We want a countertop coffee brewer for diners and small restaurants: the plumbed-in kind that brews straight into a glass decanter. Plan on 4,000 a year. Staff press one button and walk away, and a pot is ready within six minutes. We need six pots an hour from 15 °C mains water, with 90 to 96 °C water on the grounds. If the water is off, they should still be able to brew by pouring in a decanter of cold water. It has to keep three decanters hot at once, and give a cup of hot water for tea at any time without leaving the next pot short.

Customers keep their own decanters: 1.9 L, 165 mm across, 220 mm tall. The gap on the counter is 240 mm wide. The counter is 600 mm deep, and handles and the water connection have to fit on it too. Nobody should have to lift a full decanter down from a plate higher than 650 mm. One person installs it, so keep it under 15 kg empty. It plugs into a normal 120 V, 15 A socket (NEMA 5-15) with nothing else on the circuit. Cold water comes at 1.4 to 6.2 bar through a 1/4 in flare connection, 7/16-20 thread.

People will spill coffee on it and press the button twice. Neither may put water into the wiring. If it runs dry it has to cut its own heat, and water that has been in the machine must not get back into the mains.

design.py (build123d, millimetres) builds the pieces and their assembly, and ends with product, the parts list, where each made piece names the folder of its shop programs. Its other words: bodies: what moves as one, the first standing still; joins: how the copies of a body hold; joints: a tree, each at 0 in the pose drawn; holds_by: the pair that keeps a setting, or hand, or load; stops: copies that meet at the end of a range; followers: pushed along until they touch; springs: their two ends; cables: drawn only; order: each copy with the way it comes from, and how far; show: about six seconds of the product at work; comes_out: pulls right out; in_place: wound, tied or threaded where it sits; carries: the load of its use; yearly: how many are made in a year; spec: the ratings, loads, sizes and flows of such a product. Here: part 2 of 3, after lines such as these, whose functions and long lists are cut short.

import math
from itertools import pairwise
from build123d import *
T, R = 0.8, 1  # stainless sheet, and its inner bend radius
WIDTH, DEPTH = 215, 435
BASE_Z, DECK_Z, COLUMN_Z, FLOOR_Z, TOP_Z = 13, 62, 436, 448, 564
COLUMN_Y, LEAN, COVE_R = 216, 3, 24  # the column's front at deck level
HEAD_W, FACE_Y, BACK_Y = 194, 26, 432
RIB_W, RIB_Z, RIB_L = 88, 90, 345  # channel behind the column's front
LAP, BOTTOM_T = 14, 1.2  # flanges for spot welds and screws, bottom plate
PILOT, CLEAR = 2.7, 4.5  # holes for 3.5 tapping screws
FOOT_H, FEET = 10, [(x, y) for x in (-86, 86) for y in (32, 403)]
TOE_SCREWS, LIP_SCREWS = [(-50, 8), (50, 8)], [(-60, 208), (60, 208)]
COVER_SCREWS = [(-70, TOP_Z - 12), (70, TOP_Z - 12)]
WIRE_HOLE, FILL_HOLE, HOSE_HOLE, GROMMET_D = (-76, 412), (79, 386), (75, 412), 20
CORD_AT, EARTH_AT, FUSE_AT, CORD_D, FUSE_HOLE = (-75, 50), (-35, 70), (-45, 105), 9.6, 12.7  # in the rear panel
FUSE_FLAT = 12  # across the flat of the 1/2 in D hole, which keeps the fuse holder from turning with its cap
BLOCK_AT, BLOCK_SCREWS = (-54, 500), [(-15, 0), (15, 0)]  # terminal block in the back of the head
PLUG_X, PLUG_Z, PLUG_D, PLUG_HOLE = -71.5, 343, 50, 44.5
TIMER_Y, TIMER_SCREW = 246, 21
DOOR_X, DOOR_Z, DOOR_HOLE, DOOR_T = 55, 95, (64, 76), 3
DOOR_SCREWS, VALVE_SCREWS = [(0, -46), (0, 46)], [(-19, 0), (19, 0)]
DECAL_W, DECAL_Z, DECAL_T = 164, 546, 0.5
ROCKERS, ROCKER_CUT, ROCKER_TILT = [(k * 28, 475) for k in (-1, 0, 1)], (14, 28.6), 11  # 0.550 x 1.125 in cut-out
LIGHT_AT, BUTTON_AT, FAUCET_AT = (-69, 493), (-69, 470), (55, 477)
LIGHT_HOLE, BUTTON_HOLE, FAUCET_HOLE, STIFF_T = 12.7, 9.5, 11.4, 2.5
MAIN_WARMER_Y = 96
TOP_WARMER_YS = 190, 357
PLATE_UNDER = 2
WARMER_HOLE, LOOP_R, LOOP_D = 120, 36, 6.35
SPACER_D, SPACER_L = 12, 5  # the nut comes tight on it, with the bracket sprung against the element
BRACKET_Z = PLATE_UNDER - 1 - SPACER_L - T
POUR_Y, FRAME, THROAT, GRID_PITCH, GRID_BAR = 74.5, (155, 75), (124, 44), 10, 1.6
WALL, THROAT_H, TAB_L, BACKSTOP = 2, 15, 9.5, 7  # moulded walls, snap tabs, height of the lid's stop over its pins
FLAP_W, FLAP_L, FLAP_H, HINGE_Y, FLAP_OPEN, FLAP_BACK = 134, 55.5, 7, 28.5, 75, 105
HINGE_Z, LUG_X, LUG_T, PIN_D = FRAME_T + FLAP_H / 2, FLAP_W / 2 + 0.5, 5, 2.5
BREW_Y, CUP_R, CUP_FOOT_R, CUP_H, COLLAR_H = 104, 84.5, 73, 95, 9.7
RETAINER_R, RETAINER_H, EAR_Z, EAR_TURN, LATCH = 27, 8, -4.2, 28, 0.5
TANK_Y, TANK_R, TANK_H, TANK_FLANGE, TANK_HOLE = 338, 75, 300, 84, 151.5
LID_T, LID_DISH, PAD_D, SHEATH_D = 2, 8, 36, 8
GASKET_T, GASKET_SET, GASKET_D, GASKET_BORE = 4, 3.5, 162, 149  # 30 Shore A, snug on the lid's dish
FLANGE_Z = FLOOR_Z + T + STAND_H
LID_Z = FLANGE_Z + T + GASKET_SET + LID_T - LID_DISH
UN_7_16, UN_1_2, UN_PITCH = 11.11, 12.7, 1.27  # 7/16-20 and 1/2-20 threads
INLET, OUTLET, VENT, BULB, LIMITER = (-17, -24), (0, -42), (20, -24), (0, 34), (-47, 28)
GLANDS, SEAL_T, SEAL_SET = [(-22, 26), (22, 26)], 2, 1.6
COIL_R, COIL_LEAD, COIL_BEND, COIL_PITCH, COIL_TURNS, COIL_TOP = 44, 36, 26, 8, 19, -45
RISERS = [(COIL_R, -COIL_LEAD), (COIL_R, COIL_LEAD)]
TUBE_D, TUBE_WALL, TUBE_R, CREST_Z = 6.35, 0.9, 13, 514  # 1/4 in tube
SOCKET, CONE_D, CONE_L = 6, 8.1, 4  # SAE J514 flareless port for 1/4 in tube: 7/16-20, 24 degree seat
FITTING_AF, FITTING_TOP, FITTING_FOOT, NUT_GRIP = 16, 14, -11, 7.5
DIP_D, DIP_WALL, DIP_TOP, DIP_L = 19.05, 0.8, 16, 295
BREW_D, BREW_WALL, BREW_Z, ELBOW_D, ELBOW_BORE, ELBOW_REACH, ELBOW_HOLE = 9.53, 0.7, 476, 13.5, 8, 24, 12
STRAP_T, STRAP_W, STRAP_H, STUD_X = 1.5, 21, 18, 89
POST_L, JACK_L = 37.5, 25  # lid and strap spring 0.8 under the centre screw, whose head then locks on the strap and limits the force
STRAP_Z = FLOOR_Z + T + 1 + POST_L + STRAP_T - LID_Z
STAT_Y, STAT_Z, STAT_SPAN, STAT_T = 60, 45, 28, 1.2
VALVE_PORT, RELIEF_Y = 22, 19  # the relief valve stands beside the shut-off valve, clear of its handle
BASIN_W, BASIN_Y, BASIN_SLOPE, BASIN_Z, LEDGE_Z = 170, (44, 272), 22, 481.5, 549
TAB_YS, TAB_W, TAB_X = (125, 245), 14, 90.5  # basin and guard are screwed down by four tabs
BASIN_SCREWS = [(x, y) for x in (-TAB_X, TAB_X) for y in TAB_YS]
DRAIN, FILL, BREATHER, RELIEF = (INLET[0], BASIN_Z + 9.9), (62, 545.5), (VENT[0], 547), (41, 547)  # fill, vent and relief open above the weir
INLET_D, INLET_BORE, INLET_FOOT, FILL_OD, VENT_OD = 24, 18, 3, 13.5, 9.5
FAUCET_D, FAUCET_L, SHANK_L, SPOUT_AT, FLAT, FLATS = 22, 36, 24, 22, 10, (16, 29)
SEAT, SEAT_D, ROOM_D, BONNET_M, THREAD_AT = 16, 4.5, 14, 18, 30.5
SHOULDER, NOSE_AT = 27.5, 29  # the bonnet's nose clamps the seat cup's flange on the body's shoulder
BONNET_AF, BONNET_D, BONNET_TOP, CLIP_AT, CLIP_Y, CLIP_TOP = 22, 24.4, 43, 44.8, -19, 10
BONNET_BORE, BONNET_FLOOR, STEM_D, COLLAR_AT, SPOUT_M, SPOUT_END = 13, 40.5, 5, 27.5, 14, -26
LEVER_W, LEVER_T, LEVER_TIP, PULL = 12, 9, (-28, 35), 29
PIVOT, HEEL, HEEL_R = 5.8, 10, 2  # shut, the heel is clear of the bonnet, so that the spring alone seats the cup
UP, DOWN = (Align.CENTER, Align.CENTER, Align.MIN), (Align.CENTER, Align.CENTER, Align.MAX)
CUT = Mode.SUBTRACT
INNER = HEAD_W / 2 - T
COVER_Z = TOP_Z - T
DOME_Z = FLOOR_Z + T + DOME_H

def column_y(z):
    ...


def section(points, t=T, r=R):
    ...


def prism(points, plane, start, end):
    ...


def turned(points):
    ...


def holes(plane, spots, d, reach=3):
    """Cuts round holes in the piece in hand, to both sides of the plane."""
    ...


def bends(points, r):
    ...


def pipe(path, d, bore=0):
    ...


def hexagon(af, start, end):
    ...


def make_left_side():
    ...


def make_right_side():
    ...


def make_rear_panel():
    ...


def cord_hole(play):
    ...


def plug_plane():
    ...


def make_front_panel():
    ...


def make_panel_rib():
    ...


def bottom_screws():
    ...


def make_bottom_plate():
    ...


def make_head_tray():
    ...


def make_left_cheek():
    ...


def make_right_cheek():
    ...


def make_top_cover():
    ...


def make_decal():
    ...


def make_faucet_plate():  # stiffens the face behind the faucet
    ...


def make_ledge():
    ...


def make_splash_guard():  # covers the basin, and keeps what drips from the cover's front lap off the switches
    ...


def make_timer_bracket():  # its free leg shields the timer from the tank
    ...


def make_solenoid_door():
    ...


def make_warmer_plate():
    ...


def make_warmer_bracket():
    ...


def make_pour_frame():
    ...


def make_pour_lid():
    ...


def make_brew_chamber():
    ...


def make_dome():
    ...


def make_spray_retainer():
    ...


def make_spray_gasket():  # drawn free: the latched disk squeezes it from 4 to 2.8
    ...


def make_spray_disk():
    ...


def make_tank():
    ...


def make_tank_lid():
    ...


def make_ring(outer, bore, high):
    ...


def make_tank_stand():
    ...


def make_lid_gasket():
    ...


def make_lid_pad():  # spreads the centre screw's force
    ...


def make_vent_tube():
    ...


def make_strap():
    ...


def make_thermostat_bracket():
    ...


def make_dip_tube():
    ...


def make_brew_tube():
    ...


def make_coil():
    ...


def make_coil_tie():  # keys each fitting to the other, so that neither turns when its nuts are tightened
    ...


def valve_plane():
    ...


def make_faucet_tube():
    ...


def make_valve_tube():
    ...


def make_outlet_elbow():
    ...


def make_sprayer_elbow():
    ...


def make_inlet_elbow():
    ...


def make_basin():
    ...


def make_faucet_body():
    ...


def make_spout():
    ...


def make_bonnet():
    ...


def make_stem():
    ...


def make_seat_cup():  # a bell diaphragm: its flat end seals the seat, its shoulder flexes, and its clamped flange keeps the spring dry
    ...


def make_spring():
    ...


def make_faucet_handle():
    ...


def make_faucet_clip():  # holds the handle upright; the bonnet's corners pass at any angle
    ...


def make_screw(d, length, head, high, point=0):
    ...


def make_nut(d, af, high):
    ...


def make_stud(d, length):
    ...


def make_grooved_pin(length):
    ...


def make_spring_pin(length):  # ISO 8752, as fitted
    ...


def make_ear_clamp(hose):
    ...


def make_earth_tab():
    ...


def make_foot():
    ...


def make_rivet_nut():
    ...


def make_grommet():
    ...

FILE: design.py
def make_timer_plug():
    r, hole = PLUG_D / 2, PLUG_HOLE / 2
    with BuildPart() as plug:
        add(turned([(0, 2.5), (r, 2.5, 2), (r, 0), (hole - 0.05, 0), (hole - 0.05, -T), (hole + 0.4, -1.8), (hole - 0.6, -6), (hole - 1.1, -6), (hole - 0.6, -1.8), (hole - 0.6, 2), (0, 2)]))
        with PolarLocations(hole, 12):
            Box(4, 3, 6, align=DOWN, mode=CUT)
    return plug.part

def tabs(spots, length=9, size=(6.3, 0.8)):
    """Adds push-on tabs that point to -z."""
    add([Solid.make_box(*size, length, Plane((x - size[0] / 2, y - size[1] / 2, z - length))) for x, y, z in spots])


ROCKER_TABS, PAIR_TABS = [(0, y, -19) for y in (-9, 0, 9)], [(0, y, -20) for y in (-2.5, 2.5)]
TIMER_TABS = [*[(x, -26, -12) for x in (-12, 0, 12)], (-12, -26, -20)]  # valve, live, neutral, start
PANEL = T + DECAL_T


def make_rocker_housing():
    w, h = ROCKER_CUT
    with BuildPart() as housing:
        Box(17, 36, 3, align=UP)
        chamfer(housing.edges().group_by(Axis.Z)[-1], 1)
        Box(w - 0.2, h - 0.2, 19, align=DOWN)
        for s in (-1, 1):
            add(prism([(s * (h / 2 - 1), -PANEL), (s * (h / 2 + 0.5), -PANEL), (s * (h / 2 - 0.1), -9), (s * (h / 2 - 1), -9)], Plane.YZ, -3, 3))
        with Locations((0, 0, -6)):
            Box(w - 2, h - 2, 10, align=UP, mode=CUT)
        tabs(ROCKER_TABS)
    return housing.part


def make_rocker():
    with BuildPart() as rocker:
        with BuildSketch(Plane.YZ):
            Circle(13.1)
            Polygon((0, 2.5), (-14, 5.5), (-14, -3), (14, -3), (14, 5.5), align=None, mode=Mode.INTERSECT)
        extrude(amount=ROCKER_CUT[0] / 2 - 1.05, both=True)
    return rocker.part


def snap_barrel(hole, head, high, panel=PANEL, deep=20):
    r = hole / 2 - 0.05
    return turned([(0, high), (head / 2, high, high / 3), (head / 2, 0), (r, 0), (r, -panel), (r + 0.45, -panel), (r - 0.3, -7), (r - 0.3, -deep), (0, -deep)])


FUSE_TABS, BLOCK_TABS = [(0, y, -40) for y in (-3, 3)], [[(10.5 * k, y, 20) for k in range(-2, 3)] for y in (8, -8)]


def make_fuse_holder():
    with BuildPart() as holder:
        add(snap_barrel(FUSE_HOLE, 17, 9, T, 40))
        with Locations((FUSE_FLAT - 0.05, 0, 0)):
            Box(FUSE_HOLE, FUSE_HOLE, 40, align=DOWN, mode=CUT)
        with Locations((0, 0, 9)):
            Box(9, 1.5, 4, mode=CUT)
        tabs(FUSE_TABS)
    return holder.part


def make_terminal_block():
    with BuildPart() as block:
        Box(54, 26, 11, align=UP)
        holes(Plane.XY, BLOCK_SCREWS, PILOT, 10)
        tabs(BLOCK_TABS[0] + BLOCK_TABS[1])
    return block.part


def make_ready_light():
    with BuildPart() as light:
        add(snap_barrel(LIGHT_HOLE, 15, 2))
        tabs(PAIR_TABS, 7, (4.8, 0.8))
    return light.part


def make_button_body():
    with BuildPart() as body:
        add(snap_barrel(BUTTON_HOLE, 12, 4))
        holes(Plane.XY.offset(4), [(0, 0)], 9.1, 3.5)
        tabs(PAIR_TABS, 7, (4.8, 0.8))
    return body.part


def make_button():
    return turned([(0, 2.5), (4.5, 2.5), (4.5, 9, 0.8), (0, 9)])


def make_timer():
    with BuildPart() as timer:
        Box(40, 52, 24, align=DOWN)
        holes(Plane.XY, [(0, -TIMER_SCREW), (0, TIMER_SCREW)], PILOT, 11)
        holes(Plane.XY, [(0, 0)], 6.1, 8)
        with Locations(TIMER_TABS):
            Box(6.3, 18, 0.8)
    return timer.part


def make_timer_knob():
    with BuildPart() as knob:
        add(turned([(0, -8), (3, -8), (3, 1.5), (14, 1.5), (14, 4), (0, 4)]))
        with Locations((0, 0, 4)):
            Box(5, 26, 9, align=UP)
    return knob.part


LOOP_TABS = [(x, 52, -5.3) for x in (-11, 11)]


def make_warmer_element():  # its cold ends are turned down, so that the terminals pass under the panel
    x, r = LOOP_TABS[1][0], 9
    turn = math.degrees(math.acos((x + r) / (LOOP_R + r)))
    y = (LOOP_R + r) * math.sin(math.radians(turn))
    with BuildLine() as path:
        for u in (x, -x):
            FilletPolyline((u, y + 8.5, -4.5), (u, y + 4, 0), (u, y, 0), radius=8)
        start, way = (x, y), (0, -1)
        for radius, angle in ((r, turn), (LOOP_R, -90 - turn), (LOOP_R, -90 - turn), (r, turn)):
            leg = JernArc(start, way, radius, angle)
            start, way = leg @ 1, leg % 1
    with BuildPart() as element:
        Box(2 * LOOP_R - 2, 16, 0.8)  # the strap centres it on the spacer
        Hole(SPACER_D / 2 + 0.2)
        add(pipe(path.wire(), LOOP_D))
        with Locations(LOOP_TABS):
            Box(4.8, 10, 0.8)
    return element.part


def make_tank_element():
    (x, y), under, low, r = GLANDS[1], -LID_T - SEAL_SET, 18 - TANK_H, 12
    half = [(x, y, under), (x, y, low), (x, y - 2 * r - 1, low), (x, y - 2 * r - 1, low + 120)]
    with BuildPart() as element:
        add(pipe(bends([(-u, v, w) for u, v, w in half] + half[::-1], r), SHEATH_D))
        with Locations(GLANDS):
            add(turned([(0, under - 2), (9.5, under - 2), (9.5, under), (UN_1_2 / 2, under), (UN_1_2 / 2, 10), (3.5, 10), (3.5, 18), (0, 18)]))
        tabs([(*p, 29) for p in GLANDS], 11)
    return element.part


STAT_TABS = [(x, STAT_Y + 20, STAT_Z + 27) for x in (-16, -4)]


def make_thermostat():
    with BuildPart() as stat:
        with Locations((0, STAT_Y + 14, STAT_Z)):
            Box(44, 28, 36)
        add(Solid.make_cylinder(3, 20, Plane((0, STAT_Y, STAT_Z), z_dir=(0, -1, 0))))
        holes(Plane.XZ.offset(-STAT_Y), [(-STAT_SPAN / 2, STAT_Z), (STAT_SPAN / 2, STAT_Z)], 4, 8)
        tabs(STAT_TABS)
        add(pipe(bends([(10, STAT_Y + 10, STAT_Z), (10, STAT_Y + 10, STAT_Z + 30), (*BULB, STAT_Z + 30), (*BULB, -130)], 8), 1.5))
        with Locations(BULB):  # the gland on the capillary, and the bulb
            add(hexagon(13, SEAL_SET, 7))
            add(turned([(0, SEAL_SET), (5, SEAL_SET), (5, -8), (0, -8)]))
            add(turned([(0, -120), (3, -120, 2), (3, -210, 2), (0, -210)]))
    return stat.part


LIMITER_STUDS, LIMITER_TABS = [(0, -12), (0, 12)], [(0, -4.5, 20), (0, 4.5, 20)]
LIMITER_T = 2  # its flange stands over the studs' collars, so that the nuts press it on the lid


def make_limiter():
    with BuildPart() as limiter:
        Cylinder(7.5, 11, align=UP)
        with BuildSketch():
            SlotOverall(32, 9, rotation=90)
        extrude(amount=LIMITER_T)
        holes(Plane.XY, LIMITER_STUDS, 4.8)
        tabs(LIMITER_TABS)
    return limiter.part


def tube_port(plane):
    """Cuts the socket and the seat for a flareless tube nut, whose mouth lies on the plane."""
    r = TUBE_D / 2 + 0.025
    add(plane * turned([(0, 0), (CONE_D / 2, 0), (r, -CONE_L), (r, -SOCKET), (0, -SOCKET)]), mode=CUT)


def make_coil_fitting():
    under = -LID_T - SEAL_SET
    with BuildPart() as fitting:
        add(hexagon(FITTING_AF, FITTING_FOOT, under))
        Cylinder(UN_7_16 / 2, FITTING_TOP, align=UP)
        Cylinder(UN_7_16 / 2, -under, align=DOWN)
        Hole(SEAT_D / 2)
        holes(Plane.XY.offset(FITTING_FOOT), [(0, 0)], TUBE_D + 0.1, SOCKET)
        tube_port(Plane.XY.offset(FITTING_TOP))
    return fitting.part


def make_tube_nut():
    with BuildPart() as nut:
        add(make_nut(TUBE_D, 14, 4))
        add(hexagon(14, -NUT_GRIP, 0))
        Cylinder(UN_7_16 / 2, NUT_GRIP, align=DOWN, mode=CUT)
        add(turned([(TUBE_D / 2, 0), (CONE_D / 2, 0), (CONE_D / 2 - 0.64, -3), (TUBE_D / 2, -3)]))  # the sleeve, wedged into the seat
    return nut.part


def make_shutoff_valve():
    with BuildPart() as valve:
        Box(15, 15, 16)
        add(turned([(0, -VALVE_PORT), (UN_7_16 / 2, -VALVE_PORT), (UN_7_16 / 2, 14), (2, 14), (2, 23), (0, 23)]))
        Cylinder(UN_7_16 / 2, VALVE_PORT, rotation=(0, 90, 0), align=UP)
        with Locations((0, 0, 23)):
            Box(4, 24, 3)
        with Locations((0, -RELIEF_Y / 2, -4)):  # the outlet side's port, and the relief valve in it, shut
            Box(8, RELIEF_Y, 7)
        with Locations((0, -RELIEF_Y, 0)):
            add(turned([(0, -16), (5.5, -16, 1), (5.5, 1), (3.5, 1), (3.5, 12), (2.3, 12), (2.3, 3), (0, 3)]))
        holes(Plane.XY.offset(-VALVE_PORT), [(0, 0)], SEAT_D, VALVE_PORT + 3)
        holes(Plane.YZ.offset(VALVE_PORT), [(0, 0)], SEAT_D - 0.5, VALVE_PORT)
        tube_port(Plane.YZ.offset(VALVE_PORT))
    return valve.part


BYPASS, BREW_PORT = [(x - DOOR_X, y - DEPTH) for x, y in (HOSE_HOLE, FILL_HOLE)]
STUB_TOP = 30
CHECK_D, CHECK_L, CHECK_BARB = 20, 60, 16  # the check valves on the brew and bypass ports, from the port's top
SOLENOID_TABS = [(x, -41, -26) for x in (-6, 6)]

def make_solenoid_valve():
    x, y = BYPASS
    with BuildPart() as valve:
        with Locations((0, -6, 0), (x / 4, y, 0)):
            Box(50, 12, 24)
        with Locations((x / 4, y - 2, 0)):
            Box(44, 30, 22)
        with Locations((0, y, -22)):
            Box(28, 26, 24)  # coil
        with Locations(SOLENOID_TABS):
            Box(6.3, 14, 0.8)
        with Locations(Rot(-90, 0, 0)):  # inlet cap and 1/4 in male flare, 7/16-20
            add(turned([(0, 0), (12.5, 0), (12.5, 18, 2), (UN_7_16 / 2, 18), (UN_7_16 / 2, 30), (3, 32.5), (0, 32.5)]))
        add(Solid.make_cylinder(4, STUB_TOP, Plane((x, y, 0))))
        with Locations(BREW_PORT):
            Cylinder(5, STUB_TOP, align=UP)
            with Locations((0, 8)):
                Box(12, 28, 14)
        holes(Plane.XZ.offset(-10), [(0, 0)], 5, 13 - y)
        holes(Plane.YZ.offset(x / 2), [(y, 0)], 4.8, x / 2 + 1)
        holes(Plane.XY.offset(STUB_TOP), [BYPASS], 5, STUB_TOP + 3)
        holes(Plane.XY.offset(STUB_TOP), [BREW_PORT], 7, STUB_TOP)
        holes(Plane.XZ, VALVE_SCREWS, PILOT, 11)
    return valve.part


def make_check_valve(port):  # one guards the brew branch, one the coil's; port is the radius of the stubs it joins
    r, shoulder = CHECK_D / 2, CHECK_L - CHECK_BARB
    return turned([(port, -14), (r, -14, 1), (r, shoulder, 3), (port, shoulder), (port, CHECK_L), (port - 1.5, CHECK_L), (port - 1.5, 0), (port, 0)])


def make_braided_hose():
    top = CREST_Z - VALVE_PORT - DOOR_Z - STUB_TOP - CHECK_L
    with BuildPart() as hose:
        add(turned([(4, -14), (6.5, -14), (6.5, 14), (5, 14), (5, top - 20), (6.5, top - 20), (6.5, top), (2.5, top), (2.5, 0), (4, 0)]))
        with Locations((0, 0, top)):
            add(make_nut(UN_7_16, 14, NUT_GRIP))
    return hose.part


def make_fill_hose():
    (x, y), (u, z), end = FILL_HOLE, FILL, BASIN_Y[1] + 2
    return pipe(bends([(x, y, DOOR_Z + STUB_TOP + CHECK_L - 13), (x, y, z), (u, end + 30, z), (u, end, z)], 45), FILL_OD, 9.5)

def make_vent_hose():
    (x, z), y = BREATHER, TANK_Y + VENT[1]
    return pipe(bends([(x, y, LID_Z + 3), (x, y, z), (x, BASIN_Y[1] + 2, z)], 20), VENT_OD, 6.4)


def make_relief_hose():
    (u, z), end = RELIEF, BASIN_Y[1] + 2
    x, y, low = (ON_VALVE * Pos(0, -RELIEF_Y, 2)).position
    return pipe(bends([(x, y, low), (x, y, z), (u, end + 60, z), (u, end, z)], 20), VENT_OD, 6.4)


def make_aerator_cap():
    deep = CLIP_Y - SPOUT_END + 0.5
    with BuildPart() as cap:
        add(hexagon(17, -deep - 1.5, 0))
        Cylinder(SPOUT_M / 2, deep, align=DOWN, mode=CUT)
        holes(Plane.XY, [(0, 0)] + [(3.8 * math.cos(k * math.pi / 3), 3.8 * math.sin(k * math.pi / 3)) for k in range(6)], 2.8, 12)
    return cap.part


def make_strain_relief():
    with BuildPart() as bush:
        add(turned([(0, 0), (8.4, 0), (8.4, -T), (7, -11), (0, -11)]))
        extrude(cord_hole(-1), amount=-12, mode=Mode.INTERSECT)
        with Locations((0, 0, 0)):
            Box(20, 20, T, align=DOWN, mode=CUT)
        extrude(cord_hole(0.05), amount=-T)
        add(turned([(0, 0), (9.45, 0), (9.45, 8, 1), (0, 8)]))
        Hole(CORD_D / 2)
    return bush.part


def make_earth_lug():
    with BuildPart() as lug:
        add(make_ring(9, 4.3, 1))
        with Locations((-9, 0, 0)):
            Box(12, 4, 3, align=UP)
        Cylinder(4.4, 5, align=UP, mode=CUT)
        add(make_ring(9, 4.3, 1))
    return lug.part


def make_mains_plug():
    with BuildPart() as plug:  # NEMA 5-15P, angled
        Box(18, 26, 32, align=UP)
        fillet(plug.edges().filter_by(Axis.X), 7)
        Cylinder(7, 44, align=UP)
    return plug.part


def make_plug_contacts():
    with BuildPart() as contacts:  # NEMA 5-15P: two blades and the earth pin
        with Locations((-6.35, 0), (6.35, 0)):
            Box(1.52, 6.35, 17.5, align=UP)
        with Locations((0, -11.89)):
            Cylinder(4.75 / 2, 20.6, align=UP)
    return contacts.part


def make_decanter():
    with BuildPart() as glass:
        add(turned(section([(0, 0), (45, 0, 12), (86, 40, 40), (75, 98, 60), (31, 178, 25), (31, 198)], 2)))
    return glass.part


def make_decanter_handle():
    with BuildPart() as handle:
        add(prism([(32, 196), (50, 188), (64, 193, 3), (83, 182, 3), (107, 62, 2), (98, 58, 2), (58, 164, 2), (50, 170), (32, 184)], Plane.XZ, -9, 9))
        add(turned([(31, 186), (34, 186), (34, 197, 5), (47, 219), (45, 219), (31, 198)]))
    return handle.part


def on_face(at, z=0):
    return Location(Plane.XZ.offset(DECAL_T - FACE_Y)) * Pos(*at, z)


def on_rear(at, y=DEPTH):
    return Location((at[0], y, at[1]), (-90, 0, 0))


FLIP = Rot(180, 0, 0)
ON_LID, FAUCET, ON_DOOR = Pos(0, TANK_Y, LID_Z), on_face(FAUCET_AT), Pos(DOOR_X, DEPTH, DOOR_Z)
WARMERS = [Pos(0, MAIN_WARMER_Y, DECK_Z), Pos(0, TOP_WARMER_YS[0], COVER_Z), Location((0, TOP_WARMER_YS[1], COVER_Z), (0, 0, 180))]
ON_LOOP, ON_LIMITER, ON_VALVE = Pos(0, 0, PLATE_UNDER - LOOP_D / 2), ON_LID * Pos(LIMITER), ON_LID * Location(valve_plane())
ON_TIMER, ON_EARTH = Location((PLUG_X, TIMER_Y + T, PLUG_Z), (90, 0, 0)), on_rear(EARTH_AT, DEPTH - T) * FLIP
HINGE, LEVER = Pos(0, POUR_Y + HINGE_Y, COVER_Z + HINGE_Z), FAUCET * Pos(0, 0, BONNET_TOP + PIVOT)
ON_SPOUT, ON_DECANTER = FAUCET * Pos(0, 0, SPOUT_AT) * Rot(-90, 0, 0), WARMERS[0] * Location((0, 0, PLATE_UNDER + T), (0, 0, 135))
ON_BLOCK, CLAMP_Y = on_rear(BLOCK_AT, BACK_Y - T) * FLIP, BASIN_Y[1] + 8
EARTH_TABS = {"Rear panel-1": ON_EARTH * Pos(22, 0, 0), "Warmer bracket-1": WARMERS[0] * Pos(-68, 0, -2 * T) * FLIP, "Head tray-1": Pos(-79, 385, FLOOR_Z + T),
              "Tank lid-1": ON_LID * Pos(-47, -22, 0), "Warmer bracket-3": WARMERS[2] * Pos(68, 0, -2 * T) * FLIP}
CORD_COIL, CORD_R = (-196, 275), 82
ON_PLUG = Location((CORD_COIL[0] + 40, CORD_COIL[1] - 5, 0), (0, 0, 135))

if __name__ == "__main__":
    tapping, plate, bracket, loop = make_screw(3.5, 9.5, 6.6, 2.9, 2.8), make_warmer_plate(), make_warmer_bracket(), make_warmer_element()
    housing, rocker, ledge, grommet, foot, rivet_nut = make_rocker_housing(), make_rocker(), make_ledge(), make_grommet(), make_foot(), make_rivet_nut()
    m4_nut, tube_nut, thin_nut, fitting = make_nut(4, 7, 3.2), make_tube_nut(), make_nut(UN_7_16, 16, 4), make_coil_fitting()
    under_lid, ledge_y = -LID_T - SEAL_SET - (SEAL_T - SEAL_SET) / 2, sum(TAB_YS) / 2
    assembly = Compound(children=[
        Pos(-WIDTH / 2, 0, 0) * make_left_side(),  # Left side-1
        Pos(WIDTH / 2, 0, 0) * make_right_side(),  # Right side-1
        Pos(0, DEPTH, 0) * make_rear_panel(),  # Rear panel-1
        make_front_panel(),  # Front panel-1
        Location((0, column_y(RIB_Z), RIB_Z), (-LEAN, 0, 0)) * Pos(0, T, 0) * make_panel_rib(),  # Panel rib-1
        Pos(0, 0, BASE_Z) * make_bottom_plate(),  # Bottom plate-1
        Pos(0, 0, FLOOR_Z) * make_head_tray(),  # Head tray-1
        Pos(-HEAD_W / 2, 0, 0) * make_left_cheek(),  # Left cheek-1
        Pos(HEAD_W / 2, 0, 0) * make_right_cheek(),  # Right cheek-1
        Pos(0, 0, COVER_Z) * make_top_cover(),  # Top cover-1
        on_face((0, 0)) * make_decal(),  # Decal-1
        on_face(FAUCET_AT, -PANEL) * make_faucet_plate(),  # Faucet plate-1
        *[Pos(0, ledge_y, LEDGE_Z) * Rot(0, 0, a) * Pos(INNER, 0, 0) * ledge for a in (180, 0)],  # Basin ledge
        Pos(PLUG_X, TIMER_Y, PLUG_Z) * make_timer_bracket(),  # Timer bracket-1
        on_rear((DOOR_X, DOOR_Z)) * make_solenoid_door(),  # Solenoid door-1
        *[Pos(*p, BASE_Z - BOTTOM_T) * rivet_nut for p in FEET],  # Rivet nut
        *[Pos(p) * foot for p in FEET],  # Levelling foot
        *[Pos(*p, BASE_Z - BOTTOM_T) * FLIP * tapping for p in bottom_screws()],  # Bottom screw
        *[Pos(*p, FLOOR_Z - T) * FLIP * tapping for p in LIP_SCREWS],  # Panel screw
        *[on_rear(p, BACK_Y + T) * tapping for p in COVER_SCREWS],  # Cover screw
        *[on_rear((DOOR_X, DOOR_Z)) * Pos(*p, DOOR_T) * tapping for p in DOOR_SCREWS],  # Door screw
        *[on_rear((DOOR_X, DOOR_Z)) * Pos(*p, DOOR_T) * make_screw(3.5, 13, 6.6, 2.9, 2.8) for p in VALVE_SCREWS],  # Valve screw
        *[Pos(*p, FLOOR_Z) * grommet for p in (WIRE_HOLE, FILL_HOLE, HOSE_HOLE)],  # Grommet
        Location(plug_plane()) * make_timer_plug(),  # Timer plug-1
        *[w * plate for w in WARMERS],  # Warmer plate
        *[w * bracket for w in WARMERS],  # Warmer bracket
        *[w * ON_LOOP * loop for w in WARMERS],  # Warmer element
        *[w * Pos(0, 0, PLATE_UNDER) * FLIP * make_stud(6, 12) for w in WARMERS],  # Warmer stud
        *[w * Pos(0, 0, BRACKET_Z + T) * make_ring(SPACER_D, 6.4, SPACER_L) for w in WARMERS],  # Warmer spacer
        *[w * Pos(0, 0, BRACKET_Z) * FLIP * make_nut(6, 10, 5.2) for w in WARMERS],  # Warmer nut
        Pos(0, POUR_Y, COVER_Z) * make_pour_frame(),  # Pour frame-1
        HINGE * Rot(-FLAP_OPEN, 0, 0) * make_pour_lid(),  # Pour lid-1
        *[HINGE * Pos(s * (LUG_X + LUG_T), 0, 0) * Rot(0, -90 * s, 0) * make_grooved_pin(2 * LUG_T) for s in (-1, 1)],  # Hinge pin
        Pos(0, BREW_Y, COLUMN_Z + T) * make_brew_chamber(),  # Brew chamber-1
        Pos(0, BREW_Y, FLOOR_Z + T) * make_dome(),  # Spray dome-1
        Pos(0, BREW_Y, DOME_Z) * make_spray_retainer(),  # Spray retainer-1
        Pos(0, BREW_Y, DOME_Z + EAR_Z + 0.05) * make_spray_gasket(),  # Spray gasket-1
        Location((0, BREW_Y, DOME_Z + EAR_Z), (0, 0, EAR_TURN)) * make_spray_disk(),  # Spray disk-1
        Pos(0, TANK_Y, FLOOR_Z + T) * make_tank_stand(),  # Tank stand-1
        Pos(0, TANK_Y, FLANGE_Z) * make_tank(),  # Tank-1
        Pos(0, TANK_Y, FLANGE_Z + T + (GASKET_SET - GASKET_T) / 2) * make_lid_gasket(),  # Lid gasket-1
        ON_LID * make_tank_lid(),  # Tank lid-1
        ON_LID * make_lid_pad(),  # Lid pad-1
        ON_LID * Pos(*VENT, -LID_T) * make_vent_tube(),  # Vent tube-1
        ON_LID * Pos(0, 0, STRAP_Z) * make_strap(),  # Strap-1
        ON_LID * Pos(0, 0, STRAP_Z - STRAP_T) * FLIP * turned([(2.5, -0.9), (3.2, -0.9), (3.2, 0), (4.35, 0), (4.35, 2), (2.5, 2)]),  # Clinch nut-1
        ON_LID * Pos(0, 0, STIFF_T + JACK_L) * make_screw(5, JACK_L, 9.5, 3.7),  # Strap screw-1
        *[Pos(x, TANK_Y, FLOOR_Z + T) * make_stud(4, 45) for x in (-STUD_X, STUD_X)],  # Strap stud
        *[ON_LID * Pos(x, 0, STRAP_Z - STRAP_T - POST_L) * make_ring(8, 4.2, POST_L) for x in (-STUD_X, STUD_X)],  # Strap spacer
        *[ON_LID * Pos(x, 0, STRAP_Z) * m4_nut for x in (-STUD_X, STUD_X)],  # Strap nut
        ON_LID * Pos(*INLET, DIP_TOP - DIP_L) * make_dip_tube(),  # Dip tube-1
        ON_LID * Pos(0, STAT_Y, 0) * make_thermostat_bracket(),  # Thermostat bracket-1
        ON_LID * make_thermostat(),  # Thermostat-1
        *[ON_LID * Location((x * STAT_SPAN / 2, STAT_Y - STAT_T, STAT_Z), (90, 0, 0)) * make_screw(4, 6, 8, 3.1) for x in (-1, 1)],  # Thermostat screw
        ON_LID * Pos(*BULB, (SEAL_SET - SEAL_T) / 2) * make_ring(14, 10, SEAL_T),  # Capillary seal-1
        ON_LID * Pos(*BULB, -LID_T) * FLIP * make_nut(10, 14, 3),  # Capillary nut-1
        ON_LIMITER * make_limiter(),  # Limiter-1
        *[ON_LIMITER * Pos(p) * make_stud(3, 8) for p in LIMITER_STUDS],  # Limiter stud
        *[ON_LIMITER * Pos(*p, LIMITER_T) * make_ring(7, 3.2, 0.5) for p in LIMITER_STUDS],  # Limiter washer
        *[ON_LIMITER * Pos(*p, LIMITER_T + 0.5) * make_nut(3, 5.5, 2.4) for p in LIMITER_STUDS],  # Limiter nut
        ON_LID * make_tank_element(),  # Tank element-1
        *[ON_LID * Pos(*p, under_lid) * make_ring(19, UN_1_2, SEAL_T) for p in GLANDS],  # Element seal
        *[ON_LID * Pos(p) * make_nut(UN_1_2, 19.05, 7.94) for p in GLANDS],  # Element nut
        ON_LID * make_coil(),  # Water coil-1
        *[ON_LID * Pos(p) * fitting for p in RISERS],  # Coil fitting
        ON_LID * Pos(COIL_R, 0, FITTING_FOOT) * make_coil_tie(),  # Coil tie-1
        *[ON_LID * Pos(*p, under_lid) * make_ring(16, UN_7_16, SEAL_T) for p in RISERS],  # Coil seal
        *[ON_LID * Pos(p) * thin_nut for p in RISERS],  # Coil nut
        ON_LID * make_faucet_tube(),  # Faucet tube-1
        ON_LID * make_valve_tube(),  # Valve tube-1
        *[ON_LID * Pos(*p, FITTING_TOP) * tube_nut for p in RISERS],  # Tube nut
        FAUCET * Pos(0, 0, -SHANK_L) * FLIP * tube_nut,  # Tube nut-3
        ON_VALVE * Location((VALVE_PORT, 0, 0), (0, 90, 0)) * tube_nut,  # Tube nut-4
        ON_VALVE * make_shutoff_valve(),  # Shutoff valve-1
        Pos(*HOSE_HOLE, DOOR_Z + STUB_TOP + CHECK_L) * make_braided_hose(),  # Braided hose-1
        ON_DOOR * make_solenoid_valve(),  # Solenoid valve-1
        ON_DOOR * Pos(*BREW_PORT, STUB_TOP) * make_check_valve(5),  # Check valve-1
        ON_DOOR * Pos(*BYPASS, STUB_TOP) * make_check_valve(4),  # Coil check valve-1
        make_fill_hose(),  # Fill hose-1
        make_vent_hose(),  # Vent hose-1
        make_relief_hose(),  # Relief hose-1
        Pos(0, 0, LEDGE_Z) * make_basin(),  # Basin-1
        Pos(0, 0, LEDGE_Z + WALL) * make_splash_guard(),  # Splash guard-1
        *[Pos(*p, LEDGE_Z + WALL + T) * tapping for p in BASIN_SCREWS],  # Basin screw
        Pos(INLET[0], TANK_Y + INLET[1], DRAIN[1]) * make_inlet_elbow(),  # Inlet elbow-1
        Pos(0, TANK_Y + OUTLET[1], BREW_Z) * make_outlet_elbow(),  # Outlet elbow-1
        Location((0, BREW_Y, BREW_Z), (0, 0, 180)) * make_sprayer_elbow(),  # Sprayer elbow-1
        on_rear((0, BREW_Z), BREW_Y + ELBOW_REACH / 2) * make_brew_tube(),  # Brew tube-1
        *[place * make_ear_clamp(FILL_OD) for place in (on_rear(FILL, CLAMP_Y), ON_DOOR * Location((*BREW_PORT, STUB_TOP + CHECK_L - 7), (0, 0, 180)),
                                                        on_rear((0, BREW_Z), TANK_Y + OUTLET[1] - 18), on_rear((0, BREW_Z), BREW_Y + 18))],  # Hose clamp
        *[place * make_ear_clamp(VENT_OD) for place in (on_rear(BREATHER, CLAMP_Y), ON_LID * Location((*VENT, 10), (0, 0, -90)),
                                                        on_rear(RELIEF, CLAMP_Y), ON_VALVE * Pos(0, -RELIEF_Y, 7))],  # Vent clamp
        *[place * make_ear_clamp(INLET_D) for place in (on_rear(DRAIN, CLAMP_Y), ON_LID * Location((*INLET, 10), (0, 0, -90)))],  # Elbow clamp
        FAUCET * make_faucet_body(),  # Faucet body-1
        ON_SPOUT * Pos(0, 0, -FLAT) * make_spout(),  # Spout-1
        ON_SPOUT * Pos(0, 0, CLIP_Y) * make_aerator_cap(),  # Aerator cap-1
        FAUCET * make_bonnet(),  # Bonnet-1
        FAUCET * make_stem(),  # Stem-1
        FAUCET * make_seat_cup(),  # Seat cup-1
        FAUCET * Pos(0, 0, COLLAR_AT) * make_spring(),  # Spring-1
        FAUCET * make_faucet_clip(),  # Faucet clip-1
        LEVER * make_faucet_handle(),  # Faucet handle-1

        LEVER * Location((-LEVER_W / 2, 0, 0), (0, 90, 90)) * make_spring_pin(LEVER_W),  # Handle pin-1
        FAUCET * Pos(0, 0, -PANEL - STIFF_T) * FLIP * make_ring(19.8, 11.6, 1),  # Faucet washer-1
        FAUCET * Pos(0, 0, -PANEL - STIFF_T - 1) * FLIP * make_nut(UN_7_16, 17.46, 6.35),  # Faucet nut-1
        *[on_face(p) * housing for p in ROCKERS],  # Warmer switch
        *[on_face(p, 1) * Rot(-ROCKER_TILT, 0, 0) * rocker for p in ROCKERS],  # Rocker
        on_face(LIGHT_AT) * make_ready_light(),  # Ready light-1
        on_face(BUTTON_AT) * make_button_body(),  # Brew switch-1
        on_face(BUTTON_AT) * make_button(),  # Brew button-1
        ON_TIMER * make_timer(),  # Timer-1
        ON_TIMER * make_timer_knob(),  # Timer knob-1
        *[ON_TIMER * Pos(0, s * TIMER_SCREW, T) * tapping for s in (-1, 1)],  # Timer screw
        on_rear(CORD_AT) * make_strain_relief(),  # Strain relief-1
        ON_EARTH * make_stud(4, 10),  # Earth stud-1
        ON_EARTH * Pos(0, 0, 1) * make_earth_lug(),  # Earth lug-1
        ON_EARTH * Pos(0, 0, 2) * make_ring(8, 4.3, 0.5),  # Earth washer-1
        ON_EARTH * Pos(0, 0, 2.5) * m4_nut,  # Earth nut-1
        *[place * make_earth_tab() for place in EARTH_TABS.values()],  # Earth tab
        on_rear(FUSE_AT) * make_fuse_holder(),  # Fuse holder-1
        ON_BLOCK * make_terminal_block(),  # Terminal block-1
        *[ON_BLOCK * Pos(*p, -T) * FLIP * tapping for p in BLOCK_SCREWS],  # Block screw
        ON_PLUG * make_mains_plug(),  # Mains plug-1
        ON_PLUG * Location(Plane.YZ) * Pos(0, 22, 9) * make_plug_contacts(),  # Plug contacts-1
        ON_DECANTER * make_decanter(),  # Decanter-1
        ON_DECANTER * make_decanter_handle(),  # Decanter handle-1
    ])


def made(name, material, finish, **more):
    return {name: {"folder": name.lower().replace(" ", "_"), "material": material, "finish": finish, **more}}


def bought(name, what, material, finish, *threads, **more):
    return {name: {"bought": what, "material": material, "finish": finish, "threads": list(threads), **more}}


def thread(male, d, pitch, start, end):
    start, end = [[0, 0, p] if isinstance(p, (int, float)) else list(p) for p in (start, end)]
    return {"male": male, "d": d, "pitch": pitch, "from": start, "to": end}


def copies(name, count):
    return [f"{name}-{k + 1}" for k in range(count)]

def put(names, way, travel, **more):
    return {"put": [names] if isinstance(names, str) else names, "from": list(way), "travel": travel, **more}


def group(name, first, *steps):
    return {"group": name, "steps": [{"put": [first] if isinstance(first, str) else first}, *steps]}


def at(place, point=(0, 0, 0)):
    return tuple((place * Pos(point)).position)


def wire(colour, *points, d=2.8):
    """A lead through the points, each passed in the direction from the one before to the one after."""
    ways = [(Vector(b) - Vector(a)).normalized() for a, b in zip([points[0], *points], [*points[1:], points[-1]])]
    return {"d": d, "finish": f"{colour} rubber", "through": [["frame", list(p), list(w)] for p, w in zip(points, ways)]}


def warmer_steps(k, *tab):
    return [put(f"Warmer bracket-{k}", BELOW, 20), *[put(name, BELOW, 20) for name in tab], put(f"Warmer element-{k}", ABOVE, 20),
            group(f"plate {k}", f"Warmer plate-{k}", put(f"Warmer stud-{k}", BELOW, 20), put(f"Warmer spacer-{k}", BELOW, 20)), put(f"@plate {k}", ABOVE, 30), put(f"Warmer nut-{k}", BELOW, 20)]


ABOVE, BELOW, FRONT, REAR, LEFT, RIGHT = (0, 0, 1), (0, 0, -1), (0, -1, 0), (0, 1, 0), (-1, 0, 0), (1, 0, 0)
SS, STEEL, BLACK = "stainless steel 304", "stainless steel", "black plastic"
TO_VALVE = tuple(valve_plane().x_dir)

# Wiring: each terminal, and the ways that the harness takes. Leads end in insulated push-on terminals: flag type behind the face, piggy-back where two share a tab
STAT, LIMIT, ELEMENT = [at(ON_LID, p) for p in STAT_TABS], [at(ON_LIMITER, p) for p in LIMITER_TABS], [at(ON_LID, (*p, 29)) for p in GLANDS]
NEUTRAL, LINE, LOAD = [[at(on_face(p) * Pos(0, 0, -9), tab) for p in ROCKERS] for tab in ROCKER_TABS]
LIGHT, BUTTON = [[at(on_face(p) * Pos(0, 0, -7), tab) for tab in PAIR_TABS] for p in (LIGHT_AT, BUTTON_AT)]
WARMER = [[at(w * ON_LOOP * Pos(0, 5, 0), tab) for tab in LOOP_TABS] for w in WARMERS]
TIMER, SOLENOID = [at(ON_TIMER * Pos(0, -9, 0), p) for p in TIMER_TABS], [at(ON_DOOR * Pos(0, -7, 0), p) for p in SOLENOID_TABS]
LIVE, COMMON = [[at(ON_BLOCK, p) for p in row] for row in BLOCK_TABS]
FUSE, EARTH = [at(on_rear(FUSE_AT) * Pos(0, 0, -9), p) for p in FUSE_TABS], [at(place, (0, 3.6, 9.8)) for place in EARTH_TABS.values()]
CORD_END = at(on_rear(CORD_AT), (0, 0, -14))


def riser(k):
    """Up the column's rear corner and through the grommet."""
    x, y = WIRE_HOLE[0] + 4.6 * math.cos(k * math.pi / 4), WIRE_HOLE[1] + 4.6 * math.sin(k * math.pi / 4)
    return [(x, y, 140), (x, y, FLOOR_Z - 30), (x, y, FLOOR_Z), (x, y - 6, FLOOR_Z + 25)]


def lane(k):
    """Forward along the left cheek, beside the basin."""
    return [(-88 - 4 * (k // 4), y, z + 4 * (k % 4)) for y, z in ((370, 502), (280, 502), (130, 500), (90, 470))]


def behind(tab, y=14):
    return tab[0], tab[1] + y, tab[2]


def over(tab, z=14):
    return tab[0], tab[1], tab[2] + z


def link(colour, a, b):
    return wire(colour, a, behind(a, 8), behind(b, 8), b)


cord = [(CORD_COIL[0] + CORD_R * math.cos(k * math.pi / 4), CORD_COIL[1] + CORD_R * math.sin(k * math.pi / 4), CORD_D / 2 + 0.2 + 2 * (k - 3)) for k in range(3, 28)]
cables = [
    wire("black", CORD_END, *[at(on_rear(CORD_AT), (0, 0, z)) for z in (8, 18)], (-100, DEPTH + 32, 46), (-150, DEPTH + 5, 28), (-215, 375, 8), *cord,
         (CORD_COIL[0] - 45, CORD_COIL[1] + 20, 78), (CORD_COIL[0] + 10, CORD_COIL[1] - 2, 92), at(ON_PLUG, (0, 0, 56)), at(ON_PLUG, (0, 0, 44)), d=CORD_D),
    wire("green", CORD_END, (-68, 400, 44), (-52, 396, 54), (-60, 424, 68), at(ON_EARTH, (-15, 0, 2.5))),  # its loop is the last to come taut if the cord slips
    wire("green", EARTH[0], behind(EARTH[0], -15), (-40, 330, 45), (-66, 150, 36), over(EARTH[1], -10), EARTH[1]),
    wire("green", EARTH[2], over(EARTH[2], 18), (-62, 345, 500), over(EARTH[3], 20), EARTH[3]),
    wire("green", EARTH[2], over(EARTH[2], 24), (-72, 366, 505), over(EARTH[4], -14), EARTH[4]),
    wire("black", CORD_END, (-70, 395, 65), behind(FUSE[1], -10), FUSE[1]),
    wire("black", FUSE[0], behind(FUSE[0], -10), (-65, 392, 122), *riser(0), behind(LIVE[0], -16), LIVE[0]),
    wire("white", CORD_END, (-74, 410, 85), *riser(1), behind(COMMON[0], -12), COMMON[0]),
    wire("black", LIVE[4], behind(LIVE[4], -12), (-30, 405, 545), over(STAT[0]), STAT[0]),
    wire("black", STAT[1], over(STAT[1], 16), (-30, 385, 545), over(LIMIT[1]), LIMIT[1]),
    wire("black", LIMIT[0], over(LIMIT[0], 20), over(ELEMENT[0]), ELEMENT[0]),
    wire("white", COMMON[4], behind(COMMON[4], -18), (-10, 384, 520), (14, 380, 518), over(ELEMENT[1], 20), ELEMENT[1]),
    wire("black", LIVE[2], behind(LIVE[2], -16), *lane(0), (-30, 74, 474), behind(LINE[2], 16), LINE[2]),
    wire("white", COMMON[2], behind(COMMON[2], -16), *lane(1), behind(NEUTRAL[0], 16), NEUTRAL[0]),
    wire("orange", STAT[1], over(STAT[1], 19), (-55, 396, 545), *lane(2), (-84, 60, 490), LIGHT[1]),
    *[link(colour, *pair) for colour, tabs_ in (("black", LINE), ("white", NEUTRAL)) for pair in pairwise(tabs_)],
    link("black", LINE[0], BUTTON[1]), wire("black", BUTTON[1], behind(BUTTON[1], 6), behind(LIGHT[0], 4), LIGHT[0]),
    wire("brown", BUTTON[0], behind(BUTTON[0]), *lane(3)[::-1], *riser(2)[:0:-1], (-92, 345, 330), (-90, 280, 297), over(TIMER[3], -10), TIMER[3]),
    wire("black", LIVE[1], behind(LIVE[1], -20), *riser(3)[:0:-1], (-92, 345, 320), (-84, 272, 290), over(TIMER[1], -12), TIMER[1]),
    wire("brown", TIMER[0], over(TIMER[0], -25), (-75, 275, 130), (0, 350, 75), behind(SOLENOID[0], -14), SOLENOID[0]),
    wire("white", COMMON[1], behind(COMMON[1], -14), *riser(4)[::-1], (-55, 362, 85), behind(SOLENOID[1], -24), SOLENOID[1]),
    wire("white", TIMER[2], over(TIMER[2], -25), (-65, 268, 130), (10, 345, 70), behind(SOLENOID[1], -18), SOLENOID[1]),
    wire("white", TIMER[2], over(TIMER[2], -30), (-55, 262, 130), (5, 225, 42), (11, 175, 54), WARMER[0][1]),
    wire("orange", LOAD[0], behind(LOAD[0], 6), (-50, 66, 474), (-82, 70, 470), *lane(4)[::-1], *riser(5)[::-1], (-60, 340, 60), (-20, 220, 40), (-11, 175, 54), WARMER[0][0]),
    wire("red", LOAD[1], behind(LOAD[1], 6), (-45, 70, 474), (-82, 72, 474), *lane(5)[:0:-1], (-84, 300, 530), (-30, 285, 554), (-11, 265, 556), WARMER[1][0]),
    wire("blue", LOAD[2], behind(LOAD[2], 6), (-40, 74, 474), (-82, 74, 478), *lane(6)[:0:-1], (-84, 305, 530), (-25, 286, 548), (11, 284, 556), WARMER[2][0]),
    wire("white", COMMON[3], behind(COMMON[3], -24), (-35, 330, 535), (-11, 284, 554), WARMER[2][1]),
    wire("white", WARMER[2][1], (-8, 282, 557), (8, 265, 557), WARMER[1][1]),
]

product = {
    "name": "Commercial decanter coffee brewer",
    "yearly": 4000,
    "pieces": {k: v for piece in [
        *[made(name, SS, STEEL) for name in (
            "Left side", "Right side", "Rear panel", "Front panel", "Panel rib", "Head tray", "Left cheek", "Right cheek", "Top cover", "Basin ledge", "Splash guard", "Timer bracket",
            "Spray dome", "Spray retainer", "Spray disk", "Tank", "Tank stand", "Tank lid", "Strap", "Thermostat bracket", "Dip tube", "Brew tube", "Water coil", "Coil tie",
            "Lid pad", "Vent tube", "Faucet plate", "Faucet tube", "Valve tube", "Stem", "Spring", "Faucet clip")],
        made("Bottom plate", "stainless steel 430", STEEL),
        made("Warmer bracket", SS, STEEL, flexible=True),
        made("Warmer plate", "steel DC01", "black enamel"),
        made("Decal", "PC", "#2b2f36 plastic"),
        made("Solenoid door", "ABS V0", BLACK),
        *[made(name, "PP", BLACK) for name in ("Pour frame", "Pour lid", "Brew chamber")],
        made("Basin", "PP", "white plastic"),
        *[made(name, "silicone", "white rubber") for name in ("Lid gasket", "Inlet elbow", "Outlet elbow", "Sprayer elbow", "Seat cup")],
        made("Spray gasket", "foam", "white rubber"),  # closed-cell silicone sponge
        made("Faucet handle", "PA6-GF30", "#c0281e plastic"),
        made("Faucet body", SS, STEEL, threads=[thread(True, UN_7_16, UN_PITCH, -SHANK_L, -2.5), thread(False, BONNET_M, 1, NOSE_AT, FAUCET_L)]),
        made("Bonnet", SS, STEEL, threads=[thread(True, BONNET_M, 1, THREAD_AT, FAUCET_L - 2)]),
        made("Spout", SS, STEEL, threads=[thread(True, SPOUT_M, 1, SPOUT_END + FLAT, CLIP_Y + T + FLAT - 2)]),
        *[{name: {"bought": what, "material": SS, "finish": STEEL}} for what, names in (
            ("TAPPING 3.5x9.5", ("Bottom screw", "Panel screw", "Cover screw", "Door screw", "Basin screw", "Timer screw", "Block screw")), ("TAPPING 3.5x13", ["Valve screw"]),
            ("ISO7045 M5x25", ["Strap screw"]), ("ISO7045 M4x6", ["Thermostat screw"]), ("ISO4032 M6", ["Warmer nut"]),
            ("ISO4032 M4", ("Strap nut", "Earth nut")), ("ISO4032 M3", ["Limiter nut"]), ("ISO7089 M3", ["Limiter washer"])) for name in names],
        {"Clinch nut": {"bought": "CLINCH M5", "material": "stainless steel A286, age-hardened", "finish": STEEL}},  # the grade for clinching into stainless sheet
        bought("Hinge pin", "half-length grooved pin ISO 8741 2.5 x 10, A1", SS, STEEL),
        bought("Handle pin", "slotted spring pin ISO 8752 2.5 x 12, heavy duty, stainless", SS, STEEL, flexible=True),
        *[bought(name, f"stepless ear clamp 5 x 0.5 for hose {d}", SS, STEEL) for name, d in (("Hose clamp", FILL_OD), ("Vent clamp", VENT_OD), ("Elbow clamp", INLET_D))],
        bought("Warmer spacer", "aluminium round spacer M6 x 5, plain, outside 12", "aluminium", "aluminium"),
        bought("Strap spacer", f"aluminium round spacer M4 x {POST_L}, plain, outside 8", "aluminium", "aluminium"),
        bought("Warmer stud", "weld stud M6 x 12, ISO 13918 PT", "mild steel S235", "steel", thread(True, 6, 1, 1, 12)),
        *[bought(name, f"weld stud M{d} x {length}, ISO 13918 PT, A2", SS, STEEL, thread(True, d, pitch, 1, length))
          for name, d, pitch, length in (("Strap stud", 4, 0.7, 45), ("Earth stud", 4, 0.7, 10), ("Limiter stud", 3, 0.5, 8))],
        bought("Rivet nut", "short threaded sheet insert M6, flat head, hole 9", "zinc steel", "zinc steel", thread(False, 6, 1, 4, 10.5)),
        bought("Levelling foot", "levelling foot M6 x 20, non-skid base 22", "zinc steel", BLACK, thread(True, 6, 1, FOOT_H, FOOT_H + 20), grams=8),
        bought("Grommet", "rubber grommet for a 20 mm hole, 20 x 15", "rubber", "black rubber"),
        bought("Timer plug", "steel hole plug 44.5 mm, 2 in head, spring fingers", "spring steel", "nickel"),
        bought("Warmer element", "tubular warmer element 120 V 100 W, with centre strap and offset ends", "stainless steel 321", "steel", grams=55),
        bought("Tank element", "tubular immersion heating element 120 V 1400 W, 1/2-20 glands", "stainless steel 321", STEEL,
               *[thread(True, UN_1_2, UN_PITCH, (*p, -2), (*p, 10)) for p in GLANDS], grams=260),
        bought("Element nut", "hexagon jam nut 1/2-20", "brass", "brass", thread(False, UN_1_2, UN_PITCH, 0, 7.94)),
        bought("Coil nut", "bulkhead nut 7/16-20, hexagon 16, 4 thick", "brass", "brass", thread(False, UN_7_16, UN_PITCH, 0, 4)),
        bought("Faucet nut", "hexagon jam nut 7/16-20", "brass", "brass", thread(False, UN_7_16, UN_PITCH, 0, 6.35)),
        bought("Capillary nut", "thin panel nut M10x1, hexagon 14, 3 thick", SS, STEEL, thread(False, 10, 1, 0, 3)),
        *[bought(f"{name} seal", f"silicone sealing washer {size} x 2", "silicone", "white rubber") for name, size in (("Element", "12.7 x 19"), ("Coil", "11.1 x 16"), ("Capillary", "10 x 14"))],
        *[bought(name, f"external-tooth lock washer {size}", SS, STEEL) for name, size in (("Faucet washer", "7/16 in"), ("Earth washer", "M4"))],
        bought("Earth tab", "weld-on earth tab 6.3 x 0.8", SS, STEEL),
        bought("Fuse holder", "snap-in panel fuse holder 250 V, D hole 12.7 x 12, with fuse 6.3 x 32, 20 A", "pa66", BLACK, grams=12),
        bought("Terminal block", "terminal block, line and neutral bar with five 6.3 tabs each, 250 V 25 A", "pa66", BLACK, grams=25),
        bought("Thermostat", "capillary thermostat 30-110 C, 16 A, bulb 6 x 90, M10x1 gland", SS, "steel",
               thread(True, 10, 1, (*BULB, -8), (*BULB, SEAL_SET)), *[thread(False, 4, 0.7, (x * STAT_SPAN / 2, STAT_Y, STAT_Z), (x * STAT_SPAN / 2, STAT_Y + 8, STAT_Z)) for x in (-1, 1)], grams=75),
        bought("Limiter", "bimetal high-limit thermal cut-out 110 C, 16 A", "phenolic", BLACK, grams=6),
        bought("Coil fitting", "bulkhead fitting, 1/4 in flareless SAE J514 x braze socket, 7/16-20, stainless", SS, STEEL, thread(True, UN_7_16, UN_PITCH, -2, FITTING_TOP)),
        bought("Tube nut", "flareless tube nut with sleeve, SAE J514, 1/4 in tube, 7/16-20", SS, STEEL, thread(False, UN_7_16, UN_PITCH, -NUT_GRIP, 0)),
        bought("Shutoff valve", "angle needle valve 1/4 in, 10 bar, lead-free, with relief valve 7 to 8 bar in its outlet-side port, hose barb 7 mm", "brass", "brass",
               thread(True, UN_7_16, UN_PITCH, -VALVE_PORT, -9), thread(True, UN_7_16, UN_PITCH, (9, 0, 0), (VALVE_PORT, 0, 0))),
        bought("Braided hose", "braided water hose 6 mm, 10 bar, push-on end and 7/16-20 nut", "PEX in stainless braid", STEEL,
               thread(False, UN_7_16, UN_PITCH, CREST_Z - VALVE_PORT - DOOR_Z - STUB_TOP - CHECK_L, CREST_Z - VALVE_PORT - DOOR_Z - STUB_TOP - CHECK_L + NUT_GRIP), grams=60),
        bought("Solenoid valve", "water inlet solenoid valve with open bypass and strainer, 120 V 8 W, 2.84 L/min, 10 bar", "pa66", "white plastic", grams=150),
        bought("Check valve", "in-line double check valve for drinking water, 10 mm push-on socket x 10 mm hose barb, 10 bar", "acetal (POM)", "grey plastic", grams=20),
        bought("Coil check valve", "in-line double check valve for drinking water, 8 mm push-on socket x 8 mm stem, 10 bar", "acetal (POM)", "grey plastic", grams=20),
        bought("Fill hose", "silicone hose 9.5 x 13.5, food grade", "silicone", "white rubber", flexible=True),
        *[bought(name, "silicone hose 6.4 x 9.5, food grade", "silicone", "white rubber", flexible=True) for name in ("Vent hose", "Relief hose")],
        bought("Aerator cap", "faucet aerator cap M14x1 female, with disk and O-ring", SS, "chrome", thread(False, SPOUT_M, 1, SPOUT_END - CLIP_Y - 0.5, 0)),
        *[bought(name, "lit rocker switch 36 x 17, cut-out 28.6 x 14, 1-pole, 15 A, 120 V", material, finish, grams=4)
          for name, material, finish in (("Warmer switch", "pa66", BLACK), ("Rocker", "pc", "red plastic"))],
        *[bought(name, "snap-in push button switch, momentary, 3 A, 120 V", "pa66", finish, grams=3) for name, finish in (("Brew switch", "chrome"), ("Brew button", BLACK))],
        bought("Ready light", "snap-in indicator lamp 12.7 mm, neon, 120 V, green", "pc", "green plastic", grams=4),
        *[bought(name, "single-shot timer 120 V, 10 to 120 s, with own start terminal, ignored for 6 min after each start, dial and knob", "pa66", BLACK, grams=grams) for name, grams in (("Timer", 80), ("Timer knob", 5))],
        bought("Strain relief", "strain relief bushing, hole 15.9 x 14.3, round cord 9.6", "pa6", BLACK),
        bought("Earth lug", "crimp eyelet for earth wire 14 AWG, hole 4.3", "copper", "tin"),
        *[bought(name, "angled mains plug NEMA 5-15P with earth, cord SJT 14/3, 15 A", material, finish, grams=grams)
          for name, material, finish, grams in (("Mains plug", "pvc", BLACK, 20), ("Plug contacts", "brass", "brass", 7))],
        bought("Decanter", "coffee decanter 1.9 L", "glass", "clear", grams=330, prop=True),
        bought("Decanter handle", "coffee decanter 1.9 L", "PP", BLACK, grams=55, prop=True),
    ] for k, v in piece.items()},
    "bodies": {"frame": [], "lid": ["Pour lid-1"], "chamber": ["Brew chamber-1"], "stem": ["Stem-1", "Seat cup-1", "Handle pin-1"], "handle": ["Faucet handle-1"],
               "button": ["Brew button-1"], "knob": ["Timer knob-1"], **{f"rocker {k}": [f"Rocker-{k}"] for k in (1, 2, 3)}},
    "joins": [
        *[[a + "-1", b + "-1", "weld"] for a, b in (  # spot welds; the stand, the pad and the two tubes are TIG-welded
            ("Left side", "Left cheek"), ("Right side", "Right cheek"), ("Left cheek", "Head tray"), ("Right cheek", "Head tray"), ("Rear panel", "Left side"),
            ("Rear panel", "Right side"), ("Timer bracket", "Left side"), ("Basin ledge", "Left cheek"), ("Spray dome", "Head tray"), ("Spray retainer", "Spray dome"),
            ("Warmer bracket", "Front panel"), ("Thermostat bracket", "Tank lid"), ("Dip tube", "Tank lid"), ("Vent tube", "Tank lid"), ("Lid pad", "Tank lid"),
            ("Faucet plate", "Head tray"), ("Tank stand", "Head tray"), ("Panel rib", "Front panel"))],
        *[[f"Earth tab-{k}", sheet, "weld"] for k, sheet in enumerate(EARTH_TABS, 1)],
        ["Basin ledge-2", "Right cheek-1", "weld"], *[[f"Warmer bracket-{k}", "Top cover-1", "weld"] for k in (2, 3)],
        *[[f"Warmer stud-{k}", f"Warmer plate-{k}", "weld"] for k in (1, 2, 3)], ["Earth stud-1", "Rear panel-1", "weld"],  # stud welds
        *[[stud, "Head tray-1", "weld"] for stud in copies("Strap stud", 2)], *[[stud, "Tank lid-1", "weld"] for stud in copies("Limiter stud", 2)],
        ["Spout-1", "Faucet body-1", "solder"], *[[fitting, other, "solder"] for other in ("Water coil-1", "Coil tie-1") for fitting in copies("Coil fitting", 2)],  # silver brazed by torch
        *[[f"Tube nut-{k}", tube, "crimp"] for k, tube in enumerate(["Faucet tube-1", "Valve tube-1"] * 2, 1)],  # the nut's sleeve bites into the tube
        *[[f"Hose clamp-{k}", hose, "crimp"] for k, hose in enumerate(("Fill hose-1", "Fill hose-1", "Outlet elbow-1", "Sprayer elbow-1"), 1)],
        *[[clamp, hose, "crimp"] for name, hose in (("Vent clamp", "Vent hose-1"), ("Elbow clamp", "Inlet elbow-1")) for clamp in copies(name, 2)],
        *[[f"Vent clamp-{k}", "Relief hose-1", "crimp"] for k in (3, 4)],
        *[[nut, "Bottom plate-1", "crimp"] for nut in copies("Rivet nut", 4)], ["Decal-1", "Head tray-1", "glue"],
        *[[a, "Head tray-1", "snap"] for a in (*copies("Grommet", 3), *copies("Warmer switch", 3), "Ready light-1", "Brew switch-1")],

        *[[a + "-1", b + "-1", "snap"] for a, b in (
            ("Timer plug", "Front panel"), ("Strain relief", "Rear panel"), ("Fuse holder", "Rear panel"), ("Pour frame", "Top cover"),
            ("Outlet elbow", "Tank lid"), ("Sprayer elbow", "Spray dome"), ("Seat cup", "Stem"))],
